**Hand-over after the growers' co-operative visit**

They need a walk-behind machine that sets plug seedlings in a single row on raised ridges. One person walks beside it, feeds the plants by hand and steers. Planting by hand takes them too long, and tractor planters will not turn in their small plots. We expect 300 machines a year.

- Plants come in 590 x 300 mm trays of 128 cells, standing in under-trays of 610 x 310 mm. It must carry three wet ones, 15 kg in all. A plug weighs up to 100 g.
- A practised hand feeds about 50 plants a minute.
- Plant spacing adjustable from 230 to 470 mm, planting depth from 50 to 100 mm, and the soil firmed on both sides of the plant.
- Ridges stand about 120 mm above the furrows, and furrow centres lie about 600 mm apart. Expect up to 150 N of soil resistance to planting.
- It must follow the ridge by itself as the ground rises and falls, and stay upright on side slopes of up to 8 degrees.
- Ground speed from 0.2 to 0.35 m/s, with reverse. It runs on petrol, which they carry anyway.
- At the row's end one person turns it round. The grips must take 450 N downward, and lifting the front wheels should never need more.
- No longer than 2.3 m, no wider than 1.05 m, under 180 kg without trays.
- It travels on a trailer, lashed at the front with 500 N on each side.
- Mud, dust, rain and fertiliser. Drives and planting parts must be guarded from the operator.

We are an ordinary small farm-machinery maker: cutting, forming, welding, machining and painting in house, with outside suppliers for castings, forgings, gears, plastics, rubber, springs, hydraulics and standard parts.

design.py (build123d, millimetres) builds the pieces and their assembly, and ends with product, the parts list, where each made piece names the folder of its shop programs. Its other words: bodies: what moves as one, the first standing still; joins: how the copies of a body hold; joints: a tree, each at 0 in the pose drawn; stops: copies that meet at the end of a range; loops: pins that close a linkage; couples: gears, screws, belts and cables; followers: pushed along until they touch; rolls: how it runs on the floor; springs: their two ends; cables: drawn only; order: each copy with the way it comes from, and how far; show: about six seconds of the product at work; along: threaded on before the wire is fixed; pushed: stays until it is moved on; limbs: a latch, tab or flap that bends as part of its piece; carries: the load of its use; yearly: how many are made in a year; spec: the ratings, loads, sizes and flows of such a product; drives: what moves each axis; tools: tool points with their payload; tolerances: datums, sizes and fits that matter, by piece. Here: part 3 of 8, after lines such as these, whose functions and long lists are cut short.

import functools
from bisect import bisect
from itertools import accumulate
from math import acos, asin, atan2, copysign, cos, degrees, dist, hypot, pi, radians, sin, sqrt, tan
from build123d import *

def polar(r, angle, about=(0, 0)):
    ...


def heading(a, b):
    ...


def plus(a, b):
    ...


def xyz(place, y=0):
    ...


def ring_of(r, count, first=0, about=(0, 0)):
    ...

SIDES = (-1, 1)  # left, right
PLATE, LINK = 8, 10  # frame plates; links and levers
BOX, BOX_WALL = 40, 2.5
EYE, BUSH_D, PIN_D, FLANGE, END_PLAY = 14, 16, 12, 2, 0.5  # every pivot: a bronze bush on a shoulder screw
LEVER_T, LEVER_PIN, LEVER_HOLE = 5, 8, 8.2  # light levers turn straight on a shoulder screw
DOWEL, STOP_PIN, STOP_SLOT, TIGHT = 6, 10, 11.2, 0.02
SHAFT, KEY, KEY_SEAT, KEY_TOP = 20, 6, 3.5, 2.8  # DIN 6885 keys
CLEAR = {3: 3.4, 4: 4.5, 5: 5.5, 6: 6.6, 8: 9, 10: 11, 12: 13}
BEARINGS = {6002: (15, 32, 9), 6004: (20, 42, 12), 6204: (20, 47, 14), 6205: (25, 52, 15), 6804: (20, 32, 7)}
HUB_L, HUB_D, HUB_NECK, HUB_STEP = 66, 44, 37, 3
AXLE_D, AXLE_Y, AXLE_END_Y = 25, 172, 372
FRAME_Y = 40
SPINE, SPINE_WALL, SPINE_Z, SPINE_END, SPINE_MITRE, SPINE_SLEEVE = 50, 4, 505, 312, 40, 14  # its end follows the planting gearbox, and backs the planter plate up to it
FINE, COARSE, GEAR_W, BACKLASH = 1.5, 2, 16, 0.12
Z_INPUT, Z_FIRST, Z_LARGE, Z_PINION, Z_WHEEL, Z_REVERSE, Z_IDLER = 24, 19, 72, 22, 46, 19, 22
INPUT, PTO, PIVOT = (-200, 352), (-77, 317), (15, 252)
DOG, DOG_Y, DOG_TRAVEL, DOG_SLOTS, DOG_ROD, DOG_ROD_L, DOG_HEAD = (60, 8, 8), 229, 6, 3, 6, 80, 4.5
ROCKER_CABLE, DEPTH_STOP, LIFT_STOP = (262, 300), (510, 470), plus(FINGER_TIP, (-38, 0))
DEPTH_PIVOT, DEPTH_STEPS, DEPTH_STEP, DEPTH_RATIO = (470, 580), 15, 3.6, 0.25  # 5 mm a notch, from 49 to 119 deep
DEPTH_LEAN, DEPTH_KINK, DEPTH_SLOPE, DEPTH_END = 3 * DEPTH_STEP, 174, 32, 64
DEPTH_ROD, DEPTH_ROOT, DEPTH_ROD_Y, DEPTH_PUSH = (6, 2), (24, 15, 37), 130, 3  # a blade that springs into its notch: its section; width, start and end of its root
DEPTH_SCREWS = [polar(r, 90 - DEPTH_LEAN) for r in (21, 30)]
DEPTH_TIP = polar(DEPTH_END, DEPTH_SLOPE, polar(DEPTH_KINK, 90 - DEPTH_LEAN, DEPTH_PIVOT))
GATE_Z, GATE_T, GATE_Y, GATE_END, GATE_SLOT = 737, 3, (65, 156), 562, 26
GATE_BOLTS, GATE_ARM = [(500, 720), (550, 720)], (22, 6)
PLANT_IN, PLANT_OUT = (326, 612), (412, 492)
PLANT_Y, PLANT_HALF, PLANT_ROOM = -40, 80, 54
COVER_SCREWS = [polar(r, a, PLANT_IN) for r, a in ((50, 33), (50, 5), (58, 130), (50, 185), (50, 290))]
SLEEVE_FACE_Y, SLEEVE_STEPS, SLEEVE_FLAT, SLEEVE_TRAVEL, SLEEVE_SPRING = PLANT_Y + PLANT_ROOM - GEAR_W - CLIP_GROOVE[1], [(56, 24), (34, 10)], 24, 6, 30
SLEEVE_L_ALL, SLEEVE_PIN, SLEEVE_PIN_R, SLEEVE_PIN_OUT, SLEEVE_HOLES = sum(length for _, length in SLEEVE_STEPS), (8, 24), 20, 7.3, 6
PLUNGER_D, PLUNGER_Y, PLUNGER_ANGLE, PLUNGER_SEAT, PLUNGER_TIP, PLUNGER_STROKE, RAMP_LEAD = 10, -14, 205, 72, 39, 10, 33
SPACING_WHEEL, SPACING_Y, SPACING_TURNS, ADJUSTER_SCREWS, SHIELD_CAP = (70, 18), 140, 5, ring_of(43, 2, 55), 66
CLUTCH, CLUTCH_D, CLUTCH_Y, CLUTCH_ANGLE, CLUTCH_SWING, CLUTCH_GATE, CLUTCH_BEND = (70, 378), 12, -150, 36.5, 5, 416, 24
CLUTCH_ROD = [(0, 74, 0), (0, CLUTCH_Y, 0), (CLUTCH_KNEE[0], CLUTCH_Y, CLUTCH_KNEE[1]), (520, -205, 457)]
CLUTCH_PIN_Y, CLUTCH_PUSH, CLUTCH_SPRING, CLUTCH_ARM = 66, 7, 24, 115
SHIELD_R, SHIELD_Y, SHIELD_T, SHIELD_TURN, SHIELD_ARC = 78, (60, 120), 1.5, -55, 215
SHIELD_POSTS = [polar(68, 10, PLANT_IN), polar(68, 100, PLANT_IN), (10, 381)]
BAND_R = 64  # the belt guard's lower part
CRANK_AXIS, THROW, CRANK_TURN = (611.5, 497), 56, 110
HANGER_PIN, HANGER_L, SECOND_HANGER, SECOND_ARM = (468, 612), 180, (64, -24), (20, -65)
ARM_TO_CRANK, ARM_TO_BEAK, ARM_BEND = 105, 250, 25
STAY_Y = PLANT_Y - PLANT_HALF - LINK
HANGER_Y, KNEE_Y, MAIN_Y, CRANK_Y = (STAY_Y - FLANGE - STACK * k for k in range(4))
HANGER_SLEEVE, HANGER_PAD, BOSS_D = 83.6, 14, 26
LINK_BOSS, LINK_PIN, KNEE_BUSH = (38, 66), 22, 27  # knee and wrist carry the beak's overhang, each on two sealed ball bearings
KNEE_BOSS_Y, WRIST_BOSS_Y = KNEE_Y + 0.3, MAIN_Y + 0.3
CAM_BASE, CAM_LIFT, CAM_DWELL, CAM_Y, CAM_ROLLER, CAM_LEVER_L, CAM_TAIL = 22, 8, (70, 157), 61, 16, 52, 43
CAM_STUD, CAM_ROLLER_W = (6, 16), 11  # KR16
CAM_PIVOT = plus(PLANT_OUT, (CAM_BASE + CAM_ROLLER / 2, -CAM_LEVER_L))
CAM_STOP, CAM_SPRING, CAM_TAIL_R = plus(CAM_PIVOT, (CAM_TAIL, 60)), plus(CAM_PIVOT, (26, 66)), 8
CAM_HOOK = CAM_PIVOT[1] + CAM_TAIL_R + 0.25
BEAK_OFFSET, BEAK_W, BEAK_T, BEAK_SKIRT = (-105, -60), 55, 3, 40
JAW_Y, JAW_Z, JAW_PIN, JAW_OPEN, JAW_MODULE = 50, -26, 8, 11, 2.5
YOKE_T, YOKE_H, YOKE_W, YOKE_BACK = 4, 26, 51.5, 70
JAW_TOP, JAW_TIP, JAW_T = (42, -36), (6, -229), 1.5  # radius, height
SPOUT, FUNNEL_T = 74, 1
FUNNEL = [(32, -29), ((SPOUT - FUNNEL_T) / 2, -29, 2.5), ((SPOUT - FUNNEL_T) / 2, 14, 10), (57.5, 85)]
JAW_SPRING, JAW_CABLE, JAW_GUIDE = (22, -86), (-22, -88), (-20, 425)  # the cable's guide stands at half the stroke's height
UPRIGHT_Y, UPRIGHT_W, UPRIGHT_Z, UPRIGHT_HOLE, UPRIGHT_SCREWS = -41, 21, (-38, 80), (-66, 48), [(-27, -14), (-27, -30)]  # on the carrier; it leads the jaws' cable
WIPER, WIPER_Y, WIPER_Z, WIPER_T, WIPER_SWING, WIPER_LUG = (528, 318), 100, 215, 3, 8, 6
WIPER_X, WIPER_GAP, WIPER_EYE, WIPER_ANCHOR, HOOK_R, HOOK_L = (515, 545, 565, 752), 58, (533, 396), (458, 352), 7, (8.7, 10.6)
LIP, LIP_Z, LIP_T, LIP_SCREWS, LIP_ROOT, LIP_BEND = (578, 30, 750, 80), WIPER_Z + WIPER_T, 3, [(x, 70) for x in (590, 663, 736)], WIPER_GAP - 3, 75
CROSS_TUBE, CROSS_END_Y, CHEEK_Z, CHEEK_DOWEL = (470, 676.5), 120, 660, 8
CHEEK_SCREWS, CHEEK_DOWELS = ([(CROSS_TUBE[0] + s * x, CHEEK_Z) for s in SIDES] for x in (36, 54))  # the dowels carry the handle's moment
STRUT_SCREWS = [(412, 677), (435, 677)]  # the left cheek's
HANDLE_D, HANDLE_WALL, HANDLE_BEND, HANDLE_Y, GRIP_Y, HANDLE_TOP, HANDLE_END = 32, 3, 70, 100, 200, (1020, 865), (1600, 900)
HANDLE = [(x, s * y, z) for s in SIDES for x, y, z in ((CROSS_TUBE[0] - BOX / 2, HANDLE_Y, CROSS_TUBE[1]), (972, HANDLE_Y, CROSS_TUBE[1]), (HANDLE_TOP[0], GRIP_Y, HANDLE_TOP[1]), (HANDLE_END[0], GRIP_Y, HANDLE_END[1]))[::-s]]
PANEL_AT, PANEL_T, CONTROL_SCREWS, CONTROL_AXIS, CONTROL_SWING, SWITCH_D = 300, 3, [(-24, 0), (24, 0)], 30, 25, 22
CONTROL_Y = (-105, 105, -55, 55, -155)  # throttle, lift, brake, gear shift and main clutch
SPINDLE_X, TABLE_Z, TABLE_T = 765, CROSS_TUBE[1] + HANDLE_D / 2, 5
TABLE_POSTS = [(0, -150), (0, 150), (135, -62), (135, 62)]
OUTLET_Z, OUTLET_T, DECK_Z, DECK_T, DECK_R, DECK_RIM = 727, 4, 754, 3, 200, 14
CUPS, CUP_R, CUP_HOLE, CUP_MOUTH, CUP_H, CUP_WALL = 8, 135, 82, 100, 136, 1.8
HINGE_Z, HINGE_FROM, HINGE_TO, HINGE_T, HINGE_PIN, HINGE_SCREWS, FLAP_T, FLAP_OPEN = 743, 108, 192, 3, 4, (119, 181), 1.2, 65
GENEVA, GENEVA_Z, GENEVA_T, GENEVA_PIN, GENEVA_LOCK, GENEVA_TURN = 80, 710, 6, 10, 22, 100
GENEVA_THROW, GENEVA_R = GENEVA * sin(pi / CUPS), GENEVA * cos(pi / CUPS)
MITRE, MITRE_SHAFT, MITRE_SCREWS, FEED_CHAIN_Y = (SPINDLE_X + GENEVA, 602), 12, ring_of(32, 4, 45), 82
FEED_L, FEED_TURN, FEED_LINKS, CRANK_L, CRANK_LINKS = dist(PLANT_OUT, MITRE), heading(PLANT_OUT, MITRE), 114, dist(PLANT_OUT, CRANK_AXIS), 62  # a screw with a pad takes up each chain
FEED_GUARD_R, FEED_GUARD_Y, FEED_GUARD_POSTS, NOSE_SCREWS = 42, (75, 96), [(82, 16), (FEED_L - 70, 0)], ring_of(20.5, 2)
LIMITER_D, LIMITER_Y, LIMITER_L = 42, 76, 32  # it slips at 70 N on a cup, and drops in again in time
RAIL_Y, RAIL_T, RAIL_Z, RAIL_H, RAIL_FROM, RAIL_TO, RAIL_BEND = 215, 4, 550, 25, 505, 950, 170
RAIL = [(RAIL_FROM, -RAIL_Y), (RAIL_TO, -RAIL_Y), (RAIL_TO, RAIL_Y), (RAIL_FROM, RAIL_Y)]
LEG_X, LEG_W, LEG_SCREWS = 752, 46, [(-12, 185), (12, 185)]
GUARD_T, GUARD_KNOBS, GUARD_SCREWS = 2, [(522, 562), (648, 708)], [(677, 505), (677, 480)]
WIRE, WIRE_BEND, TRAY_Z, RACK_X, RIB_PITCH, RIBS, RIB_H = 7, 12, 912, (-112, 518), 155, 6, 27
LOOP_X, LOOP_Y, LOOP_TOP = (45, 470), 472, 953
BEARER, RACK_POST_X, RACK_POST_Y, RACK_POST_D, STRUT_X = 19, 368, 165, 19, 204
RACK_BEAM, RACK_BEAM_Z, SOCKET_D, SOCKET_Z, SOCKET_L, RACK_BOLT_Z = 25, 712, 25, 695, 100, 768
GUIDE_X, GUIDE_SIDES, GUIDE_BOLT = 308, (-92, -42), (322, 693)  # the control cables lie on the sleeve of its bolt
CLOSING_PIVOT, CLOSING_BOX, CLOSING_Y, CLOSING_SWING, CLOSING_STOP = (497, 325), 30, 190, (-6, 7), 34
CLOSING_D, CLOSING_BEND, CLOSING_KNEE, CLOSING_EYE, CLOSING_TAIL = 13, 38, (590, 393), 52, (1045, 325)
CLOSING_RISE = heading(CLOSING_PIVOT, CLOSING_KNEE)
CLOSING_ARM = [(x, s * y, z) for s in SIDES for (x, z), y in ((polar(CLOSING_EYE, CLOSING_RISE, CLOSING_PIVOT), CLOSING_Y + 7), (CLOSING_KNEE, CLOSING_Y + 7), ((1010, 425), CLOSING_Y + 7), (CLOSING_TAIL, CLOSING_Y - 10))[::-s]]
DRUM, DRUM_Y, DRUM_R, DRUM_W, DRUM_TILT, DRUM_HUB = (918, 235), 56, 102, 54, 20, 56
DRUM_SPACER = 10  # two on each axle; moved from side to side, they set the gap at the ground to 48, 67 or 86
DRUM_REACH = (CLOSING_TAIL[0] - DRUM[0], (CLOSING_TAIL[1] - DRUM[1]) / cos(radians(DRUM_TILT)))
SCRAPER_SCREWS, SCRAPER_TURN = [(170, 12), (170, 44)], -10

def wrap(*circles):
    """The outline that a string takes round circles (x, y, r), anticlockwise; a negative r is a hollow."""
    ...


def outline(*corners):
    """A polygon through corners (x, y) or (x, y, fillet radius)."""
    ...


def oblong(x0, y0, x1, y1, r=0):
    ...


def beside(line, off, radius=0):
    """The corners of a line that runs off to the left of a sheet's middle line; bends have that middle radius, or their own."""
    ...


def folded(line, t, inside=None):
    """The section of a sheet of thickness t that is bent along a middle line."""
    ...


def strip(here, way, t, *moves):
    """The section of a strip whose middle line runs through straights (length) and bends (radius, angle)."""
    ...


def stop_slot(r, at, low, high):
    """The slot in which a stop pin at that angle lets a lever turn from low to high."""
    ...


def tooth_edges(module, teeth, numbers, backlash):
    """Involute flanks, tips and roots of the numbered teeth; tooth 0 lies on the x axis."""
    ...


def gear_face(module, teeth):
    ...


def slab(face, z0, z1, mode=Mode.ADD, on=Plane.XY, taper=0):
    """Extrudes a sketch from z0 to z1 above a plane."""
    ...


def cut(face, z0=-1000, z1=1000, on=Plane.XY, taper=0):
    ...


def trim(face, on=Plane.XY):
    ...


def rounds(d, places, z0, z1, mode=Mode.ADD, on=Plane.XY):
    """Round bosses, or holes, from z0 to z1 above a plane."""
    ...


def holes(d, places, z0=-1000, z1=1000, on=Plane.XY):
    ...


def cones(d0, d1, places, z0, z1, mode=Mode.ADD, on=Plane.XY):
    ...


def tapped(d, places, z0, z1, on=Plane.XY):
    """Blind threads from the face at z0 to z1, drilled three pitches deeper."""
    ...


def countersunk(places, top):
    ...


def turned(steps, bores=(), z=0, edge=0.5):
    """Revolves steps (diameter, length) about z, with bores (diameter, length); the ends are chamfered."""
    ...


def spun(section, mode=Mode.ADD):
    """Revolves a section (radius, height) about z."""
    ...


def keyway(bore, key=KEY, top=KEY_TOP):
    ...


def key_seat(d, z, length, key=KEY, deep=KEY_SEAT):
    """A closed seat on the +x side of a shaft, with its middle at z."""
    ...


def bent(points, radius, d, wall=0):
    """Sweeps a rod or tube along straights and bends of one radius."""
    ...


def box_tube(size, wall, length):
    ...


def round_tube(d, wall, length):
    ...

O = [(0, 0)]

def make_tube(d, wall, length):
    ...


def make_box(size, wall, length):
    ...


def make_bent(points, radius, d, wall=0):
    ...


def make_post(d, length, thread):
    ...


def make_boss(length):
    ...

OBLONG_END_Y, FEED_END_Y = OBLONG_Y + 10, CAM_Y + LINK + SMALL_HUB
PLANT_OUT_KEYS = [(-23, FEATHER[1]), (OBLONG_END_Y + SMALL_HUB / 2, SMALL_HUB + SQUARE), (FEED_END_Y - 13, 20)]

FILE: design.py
def make_depth_hub():
    with BuildPart() as p:
        slab(wrap((0, 0, EYE), (*polar(26, 90 - DEPTH_LEAN), 11)), 0, LINK)
        slab(wrap((0, 0, EYE - 1), (40, 0, 9)), 0, LINK)
        holes(BUSH_D, O)
        holes(CLEAR[6], [(40, 0)])
        holes(4, DEPTH_SCREWS)
    return p.part


def depth_rod_face(size=1):
    x, y = (size * side / 2 for side in DEPTH_ROD)
    return oblong(-x, -y, x, y)


def make_depth_rod():
    (wide, start, end), (narrow, t) = DEPTH_ROOT, DEPTH_ROD
    up = lambda r: polar(r, 90 - DEPTH_LEAN, DEPTH_PIVOT)
    side = lambda s: [*(polar(s * wide / 2, 180 - DEPTH_LEAN, up(r)) for r in (start, end)), *beside([up(DEPTH_KINK - 32), up(DEPTH_KINK), DEPTH_TIP], s * narrow / 2, 10)]
    with BuildPart() as p:
        slab(outline(*side(1), *side(-1)[::-1]), -DEPTH_ROD_Y - t / 2, -DEPTH_ROD_Y + t / 2, on=Plane.XZ)
        holes(CLEAR[4], [plus(q, DEPTH_PIVOT) for q in DEPTH_SCREWS], on=Plane.XZ)
    return p.part


def make_depth_gate():
    near, far = GATE_Y[0] + GATE_T / 2, GATE_Y[1] - GATE_T / 2
    top, start = GATE_Z - GATE_T / 2, RACK_POST_X + RACK_BEAM / 2
    angles = [radians(DEPTH_STEP * (k - DEPTH_STEPS // 2)) for k in range(DEPTH_STEPS)]
    notches = [(DEPTH_PIVOT[0] + (top - DEPTH_PIVOT[1]) * tan(a), (DEPTH_ROD[0] / cos(a) + GATE_T * abs(tan(a)) + 0.5) / 2) for a in angles]
    lane, face = DEPTH_ROD_Y - GATE_SLOT, DEPTH_ROD_Y + DEPTH_ROD[1] / 2
    with BuildPart() as p:
        slab(folded([(near, GATE_Z - 28), (near, top), (far, top), (far, DEPTH_STOP[1] - 12)], GATE_T), start, GATE_END, on=Plane.YZ)
        trim(outline((start - 1, 750), (start - 1, 700), (DEPTH_PIVOT[0] - 24, DEPTH_PIVOT[1] - 22), (DEPTH_STOP[0] - 14, DEPTH_STOP[1] - 12, 8), (DEPTH_STOP[0] + 12, DEPTH_STOP[1] - 12, 8), (GATE_END + 1, 700), (GATE_END + 1, 750)), Plane.XZ)
        holes(CLEAR[10], [DEPTH_PIVOT], -GATE_Y[1] - 1, GATE_T + 1 - GATE_Y[1], Plane.XZ)  # clears the pivot screw's tip
        holes(CLEAR[6], GATE_BOLTS, -near - GATE_T, GATE_T - near, Plane.XZ)
        for x, half in notches:
            cut(oblong(x - half, lane, x + half, face + 0.2), GATE_Z - 10, GATE_Z + 1)
        cut(oblong(notches[0][0] - notches[0][1], lane, sum(notches[-1]), face - DEPTH_PUSH + 0.4), GATE_Z - 10, GATE_Z + 1)
    return p.part


def make_gate_arm():
    high, t = GATE_ARM
    z = GATE_BOLTS[0][1]
    with BuildPart() as p:
        slab(oblong(RACK_POST_X + RACK_BEAM / 2, z - high / 2, GATE_END, z + high / 2), 0, t)
        holes(6, GATE_BOLTS)
    return p.part


# ---------------------------------------------------------------- planting clutch
def make_clutch_gear():
    """It runs free on the output shaft; the sleeve's pins drop into two of its countersunk holes."""
    with BuildPart() as p:
        slab(gear_face(COARSE, Z_WHEEL), 1, GEAR_W - 1)
        rounds(28, O, 0.05, GEAR_W - 0.05)
        holes(SHAFT + 0.06, O)
        holes(GEAR_HOLE[0], GEAR_HOLES)
        cones(*GEAR_HOLE, GEAR_HOLES, GEAR_W - 2, GEAR_W - 1, Mode.SUBTRACT)
    return p.part


RAMP_TURN = PLUNGER_ANGLE - RAMP_LEAD
SLEEVE_PINS = ring_of(SLEEVE_PIN_R, 2, RAMP_TURN + 90)
GEAR_HOLE, GEAR_HOLES = (SLEEVE_PIN[0] + 0.4, SLEEVE_PIN[0] + 2.4), ring_of(SLEEVE_PIN_R, SLEEVE_HOLES, RAMP_TURN + 90)


def make_clutch_sleeve():
    """Its z runs to the left from the circlip; the ramp is welded on the flat."""
    with BuildPart() as p:
        turned(SLEEVE_STEPS, [(SHAFT + 0.06, SLEEVE_L_ALL)])
        cut(Rot(0, 0, RAMP_TURN) * oblong(SLEEVE_FLAT, -30, 40, 30))
        keyway(SHAFT, KEY + 0.1)
        holes(SLEEVE_PIN[0] - TIGHT, SLEEVE_PINS)
    return p.part


def make_clutch_ramp():
    """Its x runs the way it turns, and its y along the sleeve: foot, ramp, land and stop."""
    foot, back = SLEEVE_FACE_Y - PLUNGER_Y + PLUNGER_D / 2, SLEEVE_STEPS[0][1]
    with BuildPart() as p:
        slab(outline((16, back), (16, foot + 0.5), (-2, foot - SLEEVE_TRAVEL, 5), (-11, foot - SLEEVE_TRAVEL, 1), (-11, 2), (-17, 2), (-17, back)), 0, LINK)
    return p.part


def make_clutch_spacer():
    """Its z runs to the left: the nose stops the sleeve, and the flange seats the spring."""
    nose = SLEEVE_SPRING - SLEEVE_TRAVEL
    length = SLEEVE_FACE_Y - SLEEVE_L_ALL - SLEEVE_TRAVEL - PLANT_Y + PLANT_ROOM
    with BuildPart() as p:
        turned([(26, nose), (34, 3), (26, length - nose - 3)], [(SHAFT + 0.2, length)])
    return p.part


def make_clutch_lever():
    with BuildPart() as p:
        bent(CLUTCH_ROD, CLUTCH_BEND, CLUTCH_D)
        holes(4 - TIGHT, [(0, CLUTCH_PIN_Y)], -10, 10)
    return p.part


def make_clutch_hub():
    start = FRAME_Y + PLATE + CLUTCH_PUSH
    with BuildPart() as p:
        turned([(24, CLUTCH_ROD[0][1] - start)], [(CLUTCH_D + 0.1, CLUTCH_ROD[0][1] - start)])
        holes(4, [(0, CLUTCH_PIN_Y - start)], on=Plane.XZ)
    return p.part


def make_clutch_arm():
    with BuildPart() as p:
        slab(wrap((0, 0, 18), (CLUTCH_ARM, 0, 7)), 0, 3)
        holes(24.2, O)
        holes(CLEAR[5], [(CLUTCH_ARM, 0)])
    return p.part


def make_clutch_gate():
    """Its x runs along the lever, from the lever's pivot; the lever springs into one of two notches."""
    screws = [polar(dist(CLUTCH, s), heading(CLUTCH, s) - CLUTCH_ANGLE) for s in COVER_SCREWS[:2]]
    lever, off = STAY_Y - CLUTCH_Y, CLUTCH_GATE * tan(radians(CLUTCH_SWING))
    with BuildPart() as p:
        slab(folded([(CLUTCH_GATE - 38, 1.5), (CLUTCH_GATE, 1.5), (CLUTCH_GATE, lever + 12)], 3), -off - 32, 26, on=Plane.XZ)
        trim(outline((-26, -1), (off + 32, -1), (off + 32, lever + 12, 22), (-26, lever + 12, 18)), Plane.YZ)
        holes(CLEAR[6], screws)
        holes(CLUTCH_D + 0.3, [(0, lever), (off, lever)], CLUTCH_GATE - 2, CLUTCH_GATE + 2, Plane.YZ)
        cut(oblong(-CLUTCH_D / 2 - 0.15, lever, off + CLUTCH_D / 2 + 0.15, lever + 20), CLUTCH_GATE - 2, CLUTCH_GATE + 2, Plane.YZ)
    return p.part


def make_shield_band():
    with BuildPart() as p:
        round_tube(2 * SHIELD_R, SHIELD_T, SHIELD_Y[1] - SHIELD_Y[0])
        cut(outline((0, 0), polar(150, SHIELD_ARC), (0, -150), (150, 0)))
    return p.part

def belt_band_line():
    """From one end of the shield band, round the lower pulley, to its other end."""
    middle, upper = SHIELD_R - SHIELD_T / 2, heading(PLANT_IN, PTO)
    lower = heading(PTO, PLANT_IN) - degrees(asin((middle - BAND_R) / dist(PTO, PLANT_IN)))
    lead = sqrt((SHIELD_R + 1) ** 2 - BAND_R ** 2)
    return polar(lead, upper, polar(BAND_R, upper - 90, PLANT_IN)), upper, dist(PTO, PLANT_IN) - lead, (lower - upper) % 360, sqrt(dist(PTO, PLANT_IN) ** 2 - (middle - BAND_R) ** 2) - 1


def make_belt_band():
    start, way, down, turn, up = belt_band_line()
    with BuildPart() as p:
        slab(strip(start, way, SHIELD_T, down, (BAND_R, turn), up), 0, SHIELD_Y[1] - SHIELD_Y[0])
    return p.part


def make_shield_plate():
    with BuildPart() as p:
        slab(wrap((*PTO, BAND_R + 2), (*PLANT_IN, SHIELD_R + 1.5), (*polar(BAND_R + 32, heading(PLANT_IN, PTO) - 90, polar(53, heading(PLANT_IN, PTO), PLANT_IN)), -30)), 0, SHIELD_T)
        holes(CLEAR[6], SHIELD_POSTS)
        holes(SHIELD_CAP, [PTO])
        holes(SPACING_WHEEL[0] + 2, [PLANT_IN])
        holes(CLEAR[5], [plus(q, PLANT_IN) for q in ADJUSTER_SCREWS])
    return p.part


def make_feed_guard_band():
    """Half of the band; the lower one's hole takes the tensioning screw, the upper one's the oil can."""
    r = FEED_GUARD_R + SHIELD_T / 2
    with BuildPart() as p:
        slab(strip((2.5, -r), 0, SHIELD_T, FEED_L - 2.5, (r, 180), 2), 0, FEED_GUARD_Y[1] - FEED_GUARD_Y[0])
        holes(CLEAR[6], [(FEED_L / 2, FEED_GUARD_Y[1] - FEED_CHAIN_Y)], on=Plane.XZ)
    return p.part


def make_feed_guard_plate():
    with BuildPart() as p:
        slab(wrap((0, 0, FEED_GUARD_R + 3), (FEED_L, 0, FEED_GUARD_R + 3)), 0, SHIELD_T)
        holes(LIMITER_D + 4, [(FEED_L, 0)])
        holes(CLEAR[5], FEED_GUARD_POSTS)
    return p.part


def make_feed_back_plate():
    r = FEED_GUARD_R + 3
    with BuildPart() as p:  # closes the rear sprocket's inner side
        slab(wrap((0, 0, r), (-90, r - 5, 5), (-90, 5 - r, 5)), 0, SHIELD_T)
        holes(18, O)
        holes(CLEAR[5], NOSE_SCREWS)
    return p.part


def make_back_plate_post():
    return make_post(12, FEED_GUARD_Y[1] - FEED_GUARD_Y[0], 5)


def make_feed_guard_post():
    return make_post(12, FEED_GUARD_Y[1] - FRAME_Y - PLATE, 5)


def make_shield_post():
    return make_tube(12, 2.5, SHIELD_Y[1] - FRAME_Y - PLATE)


# ---------------------------------------------------------------- planting linkage and beak
def make_crank_shaft():
    with BuildPart() as p:
        turned([(SHAFT, LINK), (26, 4), (SHAFT, CRANK_Y - LINK - 4 - OBLONG_END_Y - 0.5)])
        key_seat(SHAFT, CRANK_Y - PLANT_OUT_KEYS[1][0], PLANT_OUT_KEYS[1][1])
        tapped(8, O, CRANK_Y - OBLONG_END_Y - 0.5, CRANK_Y - OBLONG_END_Y - 18.5)
    return p.part


def make_crank():
    with BuildPart() as p:
        slab(wrap((0, 0, 20), (THROW, 0, 13)), 0, LINK)
        holes(SHAFT + 0.2, O)
        holes(10, [(THROW, 0)])
    return p.part


def make_first_hanger():
    with BuildPart() as p:
        slab(wrap((0, 0, 21), (HANGER_L / 2, -264, -250), (HANGER_L, 0, 25), (HANGER_L / 2, 264, -250)), 0, LINK)  # the waist clears the neck
        holes(BOSS_D + 0.2, O)
        holes(LINK_BOSS[0] + 0.2, [(HANGER_L, 0)])
    return p.part


def make_hanger_sleeve():
    return make_boss(HANGER_SLEEVE)


def make_link_boss():
    (d, length), (_, seat, wide) = LINK_BOSS, BEARINGS[6804]
    with BuildPart() as p:
        turned([(d, length)], [(seat - TIGHT, wide), (28, length - 2 * wide), (seat - TIGHT, wide)])
    return p.part


def make_link_spacer():
    return make_tube(24, 1.5, LINK_BOSS[1] - 2 * BEARINGS[6804][2])


def make_link_pin(shoulder_y):
    """Welded into the main arm; its z runs to the right from the arm's outer face."""
    neck = shoulder_y - MAIN_Y + LINK
    end = neck + LINK_BOSS[1] - 0.5
    with BuildPart() as p:
        turned([(LINK_PIN, neck), (SHAFT, end - neck)])
        tapped(8, O, end, end - 18)
    return p.part


def make_knee_pin():
    return make_link_pin(KNEE_BOSS_Y)


def make_wrist_pin():
    return make_link_pin(WRIST_BOSS_Y)


def make_second_hanger():
    waist = [(u, s * 28, -20) for s in SIDES for u in (20, HANGER_L - 20)[::-s]]
    with BuildPart() as p:
        slab(wrap((0, 0, EYE), *waist[:2], (HANGER_L, 0, EYE), *waist[2:]), 0, LINK)
        holes(BUSH_D, [(0, 0), (HANGER_L, 0)])
    return p.part


def make_knee():
    with BuildPart() as p:
        slab(wrap((0, 0, 19), (*SECOND_ARM, EYE), (*SECOND_HANGER, 12)), 0, LINK)
        holes(KNEE_BUSH, O)
        holes(BUSH_D, [SECOND_ARM])
        holes(10, [SECOND_HANGER])
    return p.part


def make_main_arm():
    pin = polar(ARM_TO_CRANK, ARM_BEND)
    with BuildPart() as p:
        slab(wrap((0, 0, 17), (ARM_TO_BEAK, 0, 17), (*pin, 16)), 0, LINK)
        cut(wrap((58, 11, 3), (165, 11, 3), (98, 17, 9)))
        holes(LINK_PIN + 0.2, [(0, 0), (ARM_TO_BEAK, 0)])
        holes(BUSH_D, [pin])
    return p.part


def make_parallel_arm():
    with BuildPart() as p:
        slab(wrap((0, 0, 12), (ARM_TO_BEAK, 0, 12)), 0, LINK)
        holes(10, [(0, 0), (ARM_TO_BEAK, 0)])
    return p.part


def make_carrier_plate():
    x, z = BEAK_OFFSET
    with BuildPart() as p:
        slab(wrap((0, 0, 25), (x + 14, z + 2, 6), (x + 14, z - BEAK_SKIRT, 6), (x + BEAK_W + 4, z - BEAK_SKIRT, 6), (*SECOND_ARM, EYE)), 0, LINK)
        holes(LINK_BOSS[0] + 0.2, O)
        holes(BUSH_D, [SECOND_ARM])
    return p.part


def make_beak_carrier():
    w, t = BEAK_W - BEAK_T / 2, BEAK_T / 2
    with BuildPart() as p:
        slab(folded([(-w, -BEAK_SKIRT), (-w, -t), (w, -t), (w, -BEAK_SKIRT)], BEAK_T), -68, -KNEE_Y, on=Plane.XZ)
        cut(outline((-70, -102), (14, -102, 6), (14, -160), (-70, -160)))
        holes(SPOUT + 0.3, O)
        holes(6, [JAW_SPRING])
        holes(CLEAR[6], [JAW_CABLE])
        holes(JAW_PIN + 0.25, [(s * JAW_Y, JAW_Z) for s in SIDES], on=Plane.YZ)
        holes(5, UPRIGHT_SCREWS, -BEAK_W - 1, 0, Plane.YZ)
    return p.part


def make_cable_upright():
    """An angle on the carrier's front flange."""
    x, y = -BEAK_W - BEAK_T / 2, UPRIGHT_Y + BEAK_T / 2
    with BuildPart() as p:
        slab(folded([(-BEAK_W - UPRIGHT_W, y), (x, y), (x, UPRIGHT_Y + UPRIGHT_W)], BEAK_T), *UPRIGHT_Z)
        holes(CLEAR[6], [UPRIGHT_HOLE], on=Plane.XZ)
        holes(CLEAR[5], UPRIGHT_SCREWS, on=Plane.YZ)
    return p.part


def yoke_leg(numbers, shift):
    """A leg of the yoke, from its hinge at the origin to the teeth that keep both jaws in step."""
    edges, start, end = tooth_edges(JAW_MODULE, round(2 * JAW_Y / JAW_MODULE), numbers, 0.25)
    turn, half = Rot(0, 0, shift), YOKE_H / 2
    start, end = (polar(hypot(*q), heading((0, 0), q) + shift) for q in (start, end))
    back = Wire.make_polygon([end, (30, half), (-30, half), (-30, -half), (30, -half), start], close=False)
    return Face(Wire([*(turn * e for e in edges), *back.edges()]))


def make_jaw_yoke():
    """Built for the left jaw, about its hinge."""
    w, back, step = YOKE_W - YOKE_T / 2, JAW_Y - YOKE_BACK + YOKE_T / 2, 180 * JAW_MODULE / JAW_Y
    with BuildPart() as p:
        slab(folded([(-w, 20), (-w, back), (w, back), (w, 20)], YOKE_T), -YOKE_H / 2, YOKE_H / 2)
        for x, leg in ((YOKE_W - YOKE_T, yoke_leg(range(-1, 2), 0)), (-YOKE_W, yoke_leg(range(-1, 3), -step / 2))):
            slab((leg & oblong(20, -40, 70, 40)).faces()[0], x, x + YOKE_T, on=Plane.YZ)
        holes(JAW_PIN + 0.25, O, on=Plane.YZ)
    return p.part


COLLAR_Z = JAW_Z - YOKE_H / 2


def jaw_radius(z):
    return JAW_TOP[0] + (JAW_TIP[0] - JAW_TOP[0]) * (z - JAW_TOP[1]) / (JAW_TIP[1] - JAW_TOP[1])


def make_right_jaw_collar(tab=False):
    reach = 100 if tab else YOKE_BACK + 2
    with BuildPart() as p:
        slab(outline((-YOKE_W, -22), (-YOKE_W, -YOKE_BACK - 2, 6), *([(-34, -reach, 6), (34, -reach, 6)] if tab else []), (YOKE_W, -YOKE_BACK - 2, 6), (YOKE_W, -22)), -BEAK_T, 0)
        holes(round(2 * jaw_radius(COLLAR_Z) + 0.1, 1), O)
        if tab:
            holes(6, [JAW_SPRING])
            holes(3, [JAW_CABLE])
    return p.part


def make_left_jaw_collar():
    return make_right_jaw_collar(True)


def jaw_cone(less=0, past=0):
    top, tip = JAW_TOP[1] + past, JAW_TIP[1] - past
    cones(2 * (jaw_radius(tip) - less), 2 * (jaw_radius(top) - less), O, tip, top, Mode.SUBTRACT if less else Mode.ADD)


def make_jaw():
    with BuildPart() as p:
        jaw_cone()
        jaw_cone(JAW_T * hypot(1, (JAW_TOP[0] - JAW_TIP[0]) / (JAW_TOP[1] - JAW_TIP[1])))
        trim(oblong(-60, -60, 60, -0.3))
    return p.part


def make_funnel():
    with BuildPart() as p:
        spun(folded(FUNNEL, FUNNEL_T))
    return p.part


def wiper_ear(lever):
    """Its mouth goes round the cross tube: the upper nose is the stop at rest, the lower one ends the give."""
    (x, z), top, low = WIPER, CLOSING_PIVOT[1] + CLOSING_BOX / 2, CLOSING_PIVOT[1] - CLOSING_BOX / 2
    nose, back, bend = CLOSING_PIVOT[0], x - 12, WIPER_Z + 2 * WIPER_T
    chin = polar(dist(WIPER, (nose, low)), heading(WIPER, (nose, low)) + WIPER_SWING, WIPER)
    arm = [(WIPER_EYE[0] + HOOK_R, WIPER_EYE[1] + HOOK_R, HOOK_R - 0.1), (WIPER_EYE[0] - HOOK_R, WIPER_EYE[1] + HOOK_R, HOOK_R - 0.1), (x + 3, top + 14, 8)] if lever else []
    return outline((WIPER_X[0], bend), (WIPER_X[1], bend), (WIPER_X[1], top + 14, 12), *arm, (nose, top + 10, 4), (nose, top), (nose + 8, top), (nose + 10, top + 3), (back + 2, top + 3, 2), (back, chin[1] - 3, 2), (chin[0] + 6, chin[1] - 3),
                   chin, (chin[0], chin[1] - 12, 4), (WIPER_X[0], chin[1] - 26, 10))


def make_wiper():
    (front, ear, bridge, end), t, bend = WIPER_X, WIPER_T, WIPER_Z + 2 * WIPER_T
    half = [(bridge, WIPER_GAP, 20), (end, WIPER_GAP, 4), (end, LIP[3] + 2, 6), (ear + 6, WIPER_Y - 2 * t - 2, 4), (ear, WIPER_Y - 2 * t - 2)]
    with BuildPart() as p:
        slab(folded([(-WIPER_Y, bend + 1), (-WIPER_Y, WIPER_Z + t / 2), (WIPER_Y, WIPER_Z + t / 2), (WIPER_Y, bend + 1)], t), front, ear, on=Plane.YZ)
        slab(outline(*half, *((x, -y, *r) for x, y, *r in half[::-1])), WIPER_Z, WIPER_Z + t)
        for s in SIDES:
            slab(wiper_ear(s < 0), -s * WIPER_Y - t / 2, -s * WIPER_Y + t / 2, on=Plane.XZ)
        holes(LEVER_HOLE + 0.2, [WIPER], on=Plane.XZ)
        holes(CLEAR[6], [WIPER_EYE], on=Plane.XZ)
        holes(5, [(x, s * y) for s in SIDES for x, y in LIP_SCREWS])
    return p.part


def make_wiper_rubber():
    """A U whose legs carry the two lips."""
    (front, edge, rear, back), (_, ear, bridge, _) = LIP, WIPER_X
    half = [(bridge - 2, WIPER_GAP + 1, 5), (front, WIPER_GAP + 1, 5), (front, edge, 10), (rear, edge, 10), (rear, back, 3), (ear + 2, back, 3)]
    with BuildPart() as p:
        slab(outline(*half, *((x, -y, r) for x, y, r in half[::-1])), LIP_Z, LIP_Z + LIP_T)
        holes(CLEAR[5], [(x, s * y) for s in SIDES for x, y in LIP_SCREWS])
    return p.part


def make_wiper_lug():
    face = CLOSING_PIVOT[0] + CLOSING_BOX / 2
    with BuildPart() as p:
        slab(wrap((face, CLOSING_PIVOT[1] - 11, 0), (*WIPER, 9), (face, CLOSING_PIVOT[1] + 11, 0)), 0, WIPER_LUG)
        holes(6, [WIPER])
    return p.part


def make_spring_lug():
    face = CLOSING_PIVOT[0] - CLOSING_BOX / 2
    with BuildPart() as p:
        slab(wrap((face, CLOSING_PIVOT[1] - 11, 0), (face, CLOSING_PIVOT[1] + 11, 0), (*WIPER_ANCHOR, HOOK_R)), 0, 4)
        holes(CLEAR[6], [WIPER_ANCHOR])
    return p.part


def make_jaw_cam():
    high, nose = CAM_BASE + CAM_LIFT, 6
    with BuildPart() as p:
        slab(wrap((0, 0, CAM_BASE), (*polar(high - nose, -CAM_DWELL[1]), nose), (0, 0, high), (*polar(high - nose, -CAM_DWELL[0]), nose)), 0, LINK)
        holes(SHAFT, O)
        keyway(SHAFT)
    return p.part


def make_cam_lever():
    with BuildPart() as p:
        slab(wrap((0, 0, EYE), (0, -CAM_LEVER_L, 8)), 0, LINK)
        slab(wrap((0, 0, CAM_TAIL_R), (CAM_TAIL, 0, CAM_TAIL_R)), 0, LINK)
        holes(BUSH_D, O)
        holes(4, [(CAM_SPRING[0] - CAM_PIVOT[0], -3)])
        holes(CAM_STUD[0], [(0, -CAM_LEVER_L)])
        holes(CLEAR[5], [(CAM_TAIL, LINK / 2)], -CAM_TAIL_R, CAM_TAIL_R, Plane.XZ)
    return p.part


def make_anchor(length=14):
    """Takes the end of a control cable's sheath, or a spring's hook."""
    with BuildPart() as p:
        rounds(14, O, 0, length)
        holes(6.5, [(0, length - 7)], on=Plane.XZ)
    return p.part


def make_long_anchor():
    return make_anchor(52)


# Coil springs: outside diameter, wire, fitted length
SPRINGS = {"jaw": (15, 1.8, -COLLAR_Z - BEAK_T), "cam": (8, 1, CAM_SPRING[1] - CAM_HOOK - 7), "clutch": (17, 1.6, CLUTCH_SPRING), "sleeve": (33, 2.5, SLEEVE_SPRING),
           "dog": (9.6, 1.2, AXLE_Y - DOG_Y + DOG_ROD_L), "wiper": (16, 1.8, dist(WIPER_ANCHOR, WIPER_EYE) - sum(HOOK_L))}


def make_jaw_spring():
    return make_tube(*SPRINGS["jaw"])


def make_cam_spring():
    return make_tube(*SPRINGS["cam"])


def make_clutch_spring():
    return make_tube(*SPRINGS["clutch"])


def make_dog_spring():
    return make_tube(*SPRINGS["dog"])


def make_sleeve_spring():
    return make_tube(*SPRINGS["sleeve"])


def make_wiper_spring():
    return make_tube(*SPRINGS["wiper"])


# ---------------------------------------------------------------- rear frame and carousel
def make_cheek():
    (x, z), front, rear = CROSS_TUBE, CHEEK_DOWELS[0][0] - 12, CHEEK_DOWELS[1][0] + 12
    with BuildPart() as p:
        slab(outline((front, CHEEK_Z - 14, 10), (rear, CHEEK_Z - 14, 10), (rear, CHEEK_Z + 14, 10), (497, RACK_BEAM_Z - 4, 10), (RACK_POST_X + 30, RACK_BEAM_Z), (RACK_POST_X - 18, RACK_BEAM_Z), (RACK_POST_X - 18, 696, 4),
                     (front, 696, 10)), 0, PLATE)
        cut(oblong(x - BOX / 2 - 0.1, z - BOX / 2 - 0.1, x + BOX / 2 + 0.1, z + BOX / 2 + 0.1, BOX_WALL + 1))
        holes(CLEAR[8], CHEEK_SCREWS)
        holes(CHEEK_DOWEL - TIGHT, CHEEK_DOWELS)
    return p.part


def make_left_cheek():
    """A strut from the rack beam to the cross tube, whose end it closes."""
    (x, z), half, (front, rear) = CROSS_TUBE, BOX / 2 + 2, STRUT_SCREWS
    with BuildPart() as p:
        slab(outline((RACK_POST_X - 16, RACK_BEAM_Z), (RACK_POST_X - 16, RACK_BEAM_Z - 11, 4), (front[0] - 20, RACK_BEAM_Z - 16, 12), (front[0] - 9, front[1] - 10, 8), (x - half, rear[1] - 10, 4), (x - half, z - half, 5), (x + half, z - half, 5),
                     (x + half, z + half, 5), (x - half, z + half, 40), (RACK_POST_X + 18, RACK_BEAM_Z)), 0, PLATE)
        holes(CLEAR[8], STRUT_SCREWS)
    return p.part


def make_rear_cross_tube():
    with BuildPart() as p:
        box_tube(BOX, BOX_WALL, CROSS_END_Y - STAY_Y)
        holes(HANDLE_D + 0.1, [(0, CROSS_END_Y + s * HANDLE_Y) for s in SIDES], on=Plane.YZ)
    return p.part


def make_closing_cross_tube():
    return make_box(CLOSING_BOX, BOX_WALL, 2 * (CLOSING_Y - LINK))


PANEL_PLANE = Plane((HANDLE_TOP[0], 0, HANDLE_TOP[1]), xyz(polar(1, heading(HANDLE_TOP, HANDLE_END))), xyz(polar(1, heading(HANDLE_TOP, HANDLE_END) + 90)))
SQUEEZE_SCREWS = [plus(q, (0, s * GRIP_Y)) for s in SIDES for q in CONTROL_SCREWS]


def make_handle():
    with BuildPart() as p:
        bent(HANDLE, HANDLE_BEND, HANDLE_D, HANDLE_WALL)
        holes(CLEAR[6], [plus(q, (PANEL_AT, 0)) for q in SQUEEZE_SCREWS], -HANDLE_D, HANDLE_D, PANEL_PLANE)
    return p.part


def make_panel():
    with BuildPart() as p:
        slab(oblong(-45, -GRIP_Y - 12, 45, GRIP_Y + 12, 6), 0, PANEL_T)
        holes(CLEAR[6], [plus(q, (0, y)) for y in CONTROL_Y for q in CONTROL_SCREWS] + SQUEEZE_SCREWS)
        holes(SWITCH_D + 0.4, O)  # IEC 60947-5-1 D22
    return p.part


def make_table():
    leg, inner = LEG_X - SPINDLE_X, RAIL_Y - RAIL_T * 1.5 - 8
    half = [(leg - 28, inner, 5), (leg + 28, inner, 5), (40, 118, 20), (150, 118, 10)]
    with BuildPart() as p:
        slab(outline(*((x, -y, r) for x, y, r in half), *half[::-1]), 0, TABLE_T)
        holes(HUB_NECK + 0.2, O)
        holes(26, [(GENEVA, 0)])
        countersunk([plus(s, (GENEVA, 0)) for s in MITRE_SCREWS], TABLE_T)
        holes(5, [(leg + x, s * y) for s in SIDES for x, y in LEG_SCREWS])
    return p.part


def make_table_post():
    return make_post(12, OUTLET_Z - TABLE_Z - TABLE_T, 5)


def make_outlet_plate():
    step = 360 / CUPS
    with BuildPart() as p:
        rounds(2 * DECK_R - 20, O, 0, OUTLET_T)
        cut(outline(polar(230, 182 - step / 2), (*polar(76, 182 - step / 2), 5), (*polar(10, 270 + step / 2, polar(76, 180 + step / 2)), 5), polar(10, 270 + step / 2, polar(230, 180 + step / 2))))
        holes(34, O)
        countersunk(TABLE_POSTS, OUTLET_T)
    return p.part


SPINDLE_Z, DECK_HUB_L = TABLE_Z + HUB_STEP, 22


def make_spindle():
    with BuildPart() as p:
        turned([(12, 20.5), (15, HUB_L - 1), (20, GENEVA_Z - SPINDLE_Z), (24, DECK_Z - DECK_HUB_L + DECK_T - GENEVA_Z), (SHAFT, DECK_HUB_L - 0.5)], z=-HUB_L - 19.5)
        key_seat(SHAFT, DECK_Z + DECK_T - DECK_HUB_L / 2 - SPINDLE_Z, 14)
        tapped(8, O, DECK_Z + DECK_T - 0.5 - SPINDLE_Z, DECK_Z + DECK_T - 18.5 - SPINDLE_Z)
    return p.part


def make_geneva_wheel():
    slot = GENEVA_PIN + 0.8
    with BuildPart() as p:
        rounds(2 * hypot(GENEVA_R, slot / 2), O, 0, GENEVA_T)
        holes(2 * GENEVA_LOCK + 1.4, ring_of(GENEVA, CUPS))
        for k in range(CUPS):
            cut(Rot(0, 0, 360 * (k + 0.5) / CUPS) * wrap((GENEVA - GENEVA_THROW - 1, 0, slot / 2), (GENEVA + 10, 0, slot / 2)))
            cut(Rot(0, 0, 360 * (k + 0.5) / CUPS) * outline((GENEVA_R - 3, -slot / 2), (GENEVA_R + 1, -slot / 2 - 1.2), (GENEVA_R + 1, slot / 2 + 1.2), (GENEVA_R - 3, slot / 2)))
        holes(24.2, O)
    return p.part


def make_geneva_crank():
    with BuildPart() as p:
        slab(wrap((0, 0, GENEVA_LOCK + 3), (GENEVA_THROW, 0, 10)), 0, LINK)
        holes(MITRE_SHAFT, O)
        keyway(MITRE_SHAFT, 4, 1.8)
        holes(GENEVA_PIN - TIGHT, [(GENEVA_THROW, 0)])
        holes(5, [(0, LINK / 2)], -40, 0, Plane.YZ)
    return p.part


def make_geneva_lock():
    with BuildPart() as p:
        rounds(2 * GENEVA_LOCK, O, 0, PLATE)
        holes(2 * GENEVA_R + 2.4, [(GENEVA, 0)])
    return p.part


def make_deck():
    with BuildPart() as p:
        rounds(2 * DECK_R, O, 0, DECK_T)
        holes(CUP_HOLE, ring_of(CUP_R, CUPS))
        holes(CLEAR[3], [q for r in HINGE_SCREWS for q in ring_of(r, CUPS, 180 / CUPS)])
        holes(44.2, O)
    return p.part


def make_deck_rim():
    with BuildPart() as p:
        round_tube(2 * DECK_R, 2, DECK_RIM)
        cut(oblong(0, -0.25, DECK_R + 1, 0.25))
    return p.part


def make_deck_hub():
    with BuildPart() as p:
        turned([(44, DECK_HUB_L)], [(SHAFT + 0.05, DECK_HUB_L)])
        keyway(SHAFT)
    return p.part


def cup_walls():
    """The cup's outside and inside, from its foot to its mouth, as (radius, height above the deck)."""
    r, foot = CUP_HOLE / 2, OUTLET_Z + OUTLET_T + 4 - DECK_Z - DECK_T
    outside = [(r - 1, foot), (r - 0.5, -DECK_T - 5), (r + 0.5, -DECK_T - 0.8), (r + 0.5, -DECK_T - 0.1), (r - 0.15, -DECK_T - 0.1), (r - 0.1, 0), (r + 1, 0), (r + 3, CUP_H - 32, 40), (CUP_MOUTH / 2, CUP_H)]
    inside = [(r - 1 - CUP_WALL, foot), (r - 0.2 - CUP_WALL, 0), (r + 1.1 - CUP_WALL, 8), (r + 3 - CUP_WALL, CUP_H - 32, 40), (CUP_MOUTH / 2 - CUP_WALL, CUP_H)]
    return outside, inside


def make_cup():
    outside, inside = cup_walls()
    with BuildPart() as p:
        spun(outline(*outside, *inside[::-1]))
    return p.part


def make_hinge_bracket():
    top, t = DECK_Z - HINGE_Z - HINGE_T / 2, HINGE_T / 2
    with BuildPart() as p:
        slab(folded([(HINGE_FROM + t, -6), (HINGE_FROM + t, top), (HINGE_TO - t, top), (HINGE_TO - t, -6)], HINGE_T), -6, 6, on=Plane.XZ)
        holes(HINGE_PIN - TIGHT, O, on=Plane.YZ)
        holes(3, [(r, 0) for r in HINGE_SCREWS])
    return p.part


def make_flap():
    """About its hinge, with x outward from the spindle; the horns of its ears stop it against the deck."""
    low, t = OUTLET_Z + OUTLET_T - HINGE_Z, FLAP_T
    a, b, cup = HINGE_FROM - t - 0.3, HINGE_TO + t + 0.3, polar(CUP_R, -180 / CUPS)
    horn = (11, (DECK_Z - HINGE_Z - 11 * sin(radians(FLAP_OPEN))) / cos(radians(FLAP_OPEN)))
    with BuildPart() as p:
        slab(folded([(a + t / 2, -6), (a + t / 2, low + t / 2), (b - t / 2, low + t / 2), (b - t / 2, -6)], t), 0, 9, on=Plane.XZ)
        for x in (a, b - t):
            slab(outline((0, -7), horn, (2, 6), (-9, 6, 3), (-9, -7)), x, x + t, on=Plane.YZ)
        slab(wrap((a + 5, -8, 0), (a + 5, -12, 0), (*cup, CUP_HOLE / 2), (b - 5, -12, 0), (b - 5, -8, 0)), low, low + t)
        holes(HINGE_PIN + 0.3, O, on=Plane.YZ)
    return p.part


# ---------------------------------------------------------------- guard
def make_guard_rail():
    with BuildPart() as p:
        slab(folded(RAIL, RAIL_T, RAIL_BEND - RAIL_T / 2), 0, RAIL_H)
        holes(4, [(GUARD_KNOBS[0][0], GUARD_KNOBS[0][1] - RAIL_Z)], on=Plane.XZ)
    return p.part


def make_guard_leg():
    y, top = RAIL_Y - RAIL_T, TABLE_Z + TABLE_T + RAIL_T / 2
    with BuildPart() as p:
        slab(folded([(y, RAIL_Z + 5), (y, top), (y - 40, top)], RAIL_T), -LEG_W / 2, LEG_W / 2, on=Plane.YZ)
        holes(CLEAR[5], LEG_SCREWS)
    return p.part


def make_guard_strap(low, high, screws):
    with BuildPart() as p:
        slab(oblong(-10, low, 10, high, 4), 0, RAIL_T)
        holes(4, [(0, z) for _, z in screws])
    return p.part


def make_upper_strap():
    return make_guard_strap(RAIL_Z + RAIL_H, GUARD_KNOBS[1][1] + 12, GUARD_KNOBS[1:])


def make_lower_strap():
    return make_guard_strap(468, RAIL_Z, GUARD_SCREWS)


def make_guard():
    off, corner = (RAIL_T + GUARD_T) / 2, (RAIL_TO - RAIL_BEND, RAIL_Y - RAIL_BEND)
    line = [q[:2] for q in beside(RAIL, -off)]
    with BuildPart() as p:
        slab(folded(line, GUARD_T, RAIL_BEND + RAIL_T / 2), 472, 735)
        trim(outline((RAIL_FROM + 2, 548), (664, 548, 5), (664, 470), (1000, 470), (1000, 740), (604, 740), (540, 585, 10), (RAIL_FROM + 2, 580)), Plane.XZ)
        cut(outline(corner, polar(300, 42, corner), polar(300, -42, (corner[0], -corner[1])), (corner[0], -corner[1])), 650, 750)  # the handle passes here
        holes(CLEAR[5], GUARD_KNOBS + GUARD_SCREWS, on=Plane.XZ)
    return p.part


# ---------------------------------------------------------------- rack
RIB_Z = TRAY_Z - WIRE / 2
BEARER_Z = TRAY_Z - WIRE - BEARER / 2
RIB = [(RACK_X[0], 0, RIB_H), (RACK_X[0], 0, 0), (RACK_X[1], 0, 0), (RACK_X[1], 0, RIB_H)]
RIB_Y = [RIB_PITCH * (k - (RIBS - 1) / 2) for k in range(RIBS)]
RACK_RAIL = [(0, s * y, z) for s in SIDES for y, z in ((RIB_Y[-1] + 34, -32), (RIB_Y[-1] + 34, 0))[::-s]]
LOOP = [(x, y, z) for k, x in zip(SIDES, LOOP_X) for y, z in ((RIB_Y[-2] - 15, RIB_Z - WIRE), (LOOP_Y, RIB_Z - WIRE), (LOOP_Y, LOOP_TOP))[::-k]]


def make_rack_rib():
    return make_bent(RIB, WIRE_BEND, WIRE)


def make_rack_rail():
    return make_bent(RACK_RAIL, WIRE_BEND, WIRE)


def make_rack_loop():
    return make_bent(LOOP, WIRE_BEND, WIRE)


def make_rack_bearer():
    return make_box(BEARER, 1.5, 2 * RIB_Y[-1] + 24)


def make_rack_post():
    with BuildPart() as p:
        round_tube(RACK_POST_D, 2, BEARER_Z - BEARER / 2 - SOCKET_Z - 30)
        holes(CLEAR[6], [(0, RACK_BOLT_Z - SOCKET_Z - 30)], on=Plane.XZ)
    return p.part


def make_rack_socket():
    with BuildPart() as p:
        round_tube(SOCKET_D, 2.5, SOCKET_L)
        holes(CLEAR[6], [(0, RACK_BOLT_Z - SOCKET_Z)], on=Plane.XZ)
    return p.part


def make_rack_beam():
    with BuildPart() as p:
        box_tube(RACK_BEAM, 2, 2 * RACK_POST_Y - SOCKET_D)
    return p.part


def make_cable_guide():
    (a, b), top, low = GUIDE_SIDES, RACK_BEAM_Z + RACK_BEAM - 6, GUIDE_BOLT[1] - 7
    with BuildPart() as p:
        slab(folded([(a + 1, low), (a + 1, top), (b - 1, top), (b - 1, low)], 2), GUIDE_X, RACK_POST_X - RACK_BEAM / 2, on=Plane.YZ)
        holes(CLEAR[6], [GUIDE_BOLT], on=Plane.XZ)
    return p.part


def make_guide_spacer():
    return make_tube(10, 1.5, GUIDE_SIDES[1] - GUIDE_SIDES[0] - 4)


def make_rack_gusset():
    with BuildPart() as p:
        slab(outline((0, 12), (-54, 12), (-54, -43), (-22, -72), (0, -80)), -1.5, 1.5)
        holes(9, [(-21, -58)])
    return p.part


def make_rack_strut():
    with BuildPart() as p:
        slab(outline((-10, -14, 4), (10, -14, 4), (10, BEARER_Z - BEARER / 2 - SPINE_Z), (-10, BEARER_Z - BEARER / 2 - SPINE_Z)), 0, 5)
        holes(CLEAR[8], O)
    return p.part


# ---------------------------------------------------------------- closing wheels
def make_closing_arm():
    return make_bent(CLOSING_ARM, CLOSING_BEND, CLOSING_D)


def make_closing_eye():
    """Its x runs along the arm; the slot takes the stop pin."""
    pin = -CLOSING_RISE
    with BuildPart() as p:
        slab(wrap((CLOSING_EYE, -10, 0), (CLOSING_EYE, 10, 0), (0, 0, 17), (*polar(CLOSING_STOP, pin), 18)), 0, LINK)
        holes(BUSH_D, O)
        cut(stop_slot(CLOSING_STOP, pin, *CLOSING_SWING))
    return p.part

def make_drum_bracket():
    """In the wheel's plane: an upright at the axle, a tail to the arm, whose rod lies in the fork, and a drop for the scraper."""
    (x, y), screws = DRUM_REACH, [polar(hypot(*q), heading((0, 0), q) + SCRAPER_TURN) for q in SCRAPER_SCREWS]
    low, high = screws
    with BuildPart() as p:
        slab(outline((-17, -16, 3), (17, -16, 3), (17, 44, 6), (high[0] - 22, 44, 10), (low[0] - 12, low[1] - 12, 8), (low[0] + 12, low[1] - 12, 8), (high[0] + 12, high[1] + 14, 20), (x + 16, y + 6, 3), (x - 16, y + 6, 3),
                     (x - 22, 64, 12), (-17, 64, 3)), 0, PLATE)
        cut(Pos(x, y) * wrap((0, -PLATE * tan(radians(DRUM_TILT)) - 0.35, CLOSING_D / 2 + 0.1), (0, 40, CLOSING_D / 2 + 0.1)))
        holes(10, O)
        holes(6, screws)
    return p.part


def make_scraper():
    x = SCRAPER_SCREWS[0][0]
    with BuildPart() as p:
        slab(folded([(x + 12, 1.5), (DRUM_R + 4, 1.5), (DRUM_R + 4, DRUM_HUB + 2 * DRUM_SPACER + 4)], 3), -54, -2, on=Plane.XZ)
        holes(CLEAR[6], SCRAPER_SCREWS)
    return p.part


def make_drum_band():
    with BuildPart() as p:
        round_tube(2 * DRUM_R, 2, DRUM_W)
        cut(oblong(0, -0.25, DRUM_R + 1, 0.25))
    return p.part


def make_drum_disc():
    with BuildPart() as p:
        rounds(2 * DRUM_R - 4.1, O, 0, 3)
        holes(BOSS_D + 0.2, O)
        for k in range(4):
            cut(wrap((*polar(54, 90 * k - 22), 6), (*polar(81, 90 * k - 28), 6), (0, 0, 87), (*polar(81, 90 * k + 28), 6), (*polar(54, 90 * k + 22), 6)))
    return p.part


def make_drum_hub():
    return make_boss(DRUM_HUB)


def make_drum_spacer():
    return make_ring(PIN_D + 0.2, 22, DRUM_SPACER)


# ---------------------------------------------------------------- standard parts
ACROSS_FLATS = {5: 8, 6: 10, 8: 13, 10: 16, 12: 18, 14: 21, 16: 22}
COLLAR_W = 12
WASHERS = {6: (6.4, 12, 1.6), 8: (8.4, 16, 1.6), 12: (13, 24, 2.5)}


def hexagon(d, z0, z1):
    flats = ACROSS_FLATS[d]
    corner, edge = flats / sqrt(3), 0.06 * flats
    slab(outline(*ring_of(corner, 6)), z0, z1)
    spun(outline((flats / 2, z1), (corner + 0.1, z1 - edge), (corner + 0.1, z1)), Mode.SUBTRACT)


def shank(d, length):
    spun(outline((0, 0), (0, -length), (d / 2 - 0.6, -length), (d / 2, 0.6 - length), (d / 2, 0)))


def socket(flats, top, deep):
    cut(outline(*ring_of(flats / sqrt(3), 6)), top - deep, top + 1)


@functools.cache
def make_bolt(d, length):
    with BuildPart() as p:
        hexagon(d, 0, {5: 3.5, 6: 4, 8: 5.3, 10: 6.4, 12: 7.5}[d])
        shank(d, length)
    return p.part


@functools.cache
def make_cap_screw(d, length):
    with BuildPart() as p:
        rounds({5: 8.5, 6: 10, 8: 13}[d], O, 0, d)
        shank(d, length)
        socket({5: 4, 6: 5, 8: 6}[d], d, 0.55 * d)
    return p.part


@functools.cache
def make_button_screw(d, length):
    r, high = {3: (2.85, 1.65), 4: (3.8, 2.2), 5: (4.75, 2.75), 6: (5.25, 3.3)}[d]
    with BuildPart() as p:
        spun(outline((0, 0), (r, 0), (r, 0.15 * high), (0.75 * r, 0.8 * high, high), (0.4 * r, high), (0, high)))
        shank(d, length)
        socket(0.6 * d, high, 0.6 * high)
    return p.part


def make_countersunk_screw(length):
    with BuildPart() as p:
        shank(5, length)
        cones(5, 11.2, O, -3.1, 0)
        socket(3, 0, 2)
    return p.part


def make_set_screw(d, length):
    with BuildPart() as p:
        shank(d, length)
        socket(d / 2, 0, d / 2)
    return p.part


@functools.cache
def make_nut(d, lock=False, thin=False):
    high = d / 2 if thin else {6: 5.2, 8: 6.8, 10: 8.4, 12: 10.8}[d]
    with BuildPart() as p:
        hexagon(d, 0, high)
        if lock:
            cones(0.94 * ACROSS_FLATS[d], 0.8 * ACROSS_FLATS[d], O, high, high + 0.3 * d)
        holes(d, O)
    return p.part


@functools.cache
def make_ring(bore, d, wide):
    with BuildPart() as p:
        rounds(d, O, 0, wide)
        holes(bore, O)
    return p.part


def make_square_washer():
    with BuildPart() as p:
        slab(oblong(-10, -10, 10, 10, 2), 0, 2)
        holes(9, O)
    return p.part


def make_collar(bore, d):
    with BuildPart() as p:
        turned([(d, COLLAR_W)], [(bore, COLLAR_W)])
        holes(6, [(0, COLLAR_W / 2)], 0, d, Plane.YZ)
    return p.part


def make_circlip(groove, d, wide):
    with BuildPart() as p:
        rounds(d, O, 0, wide)
        holes(groove, O)
        cut(oblong(0, -0.1 * groove, d, 0.1 * groove))
    return p.part


def make_dowel(d, length):
    with BuildPart() as p:
        turned([(d, length)], edge=0.1 * d)
    return p.part


@functools.cache
def make_key(length, d=SHAFT, key=KEY, deep=KEY_SEAT, high=KEY):
    with BuildPart() as p:
        slab(wrap((0, (key - length) / 2, key / 2), (0, (length - key) / 2, key / 2)), d / 2 - deep, d / 2 - deep + high, on=Plane.YZ)
    return p.part
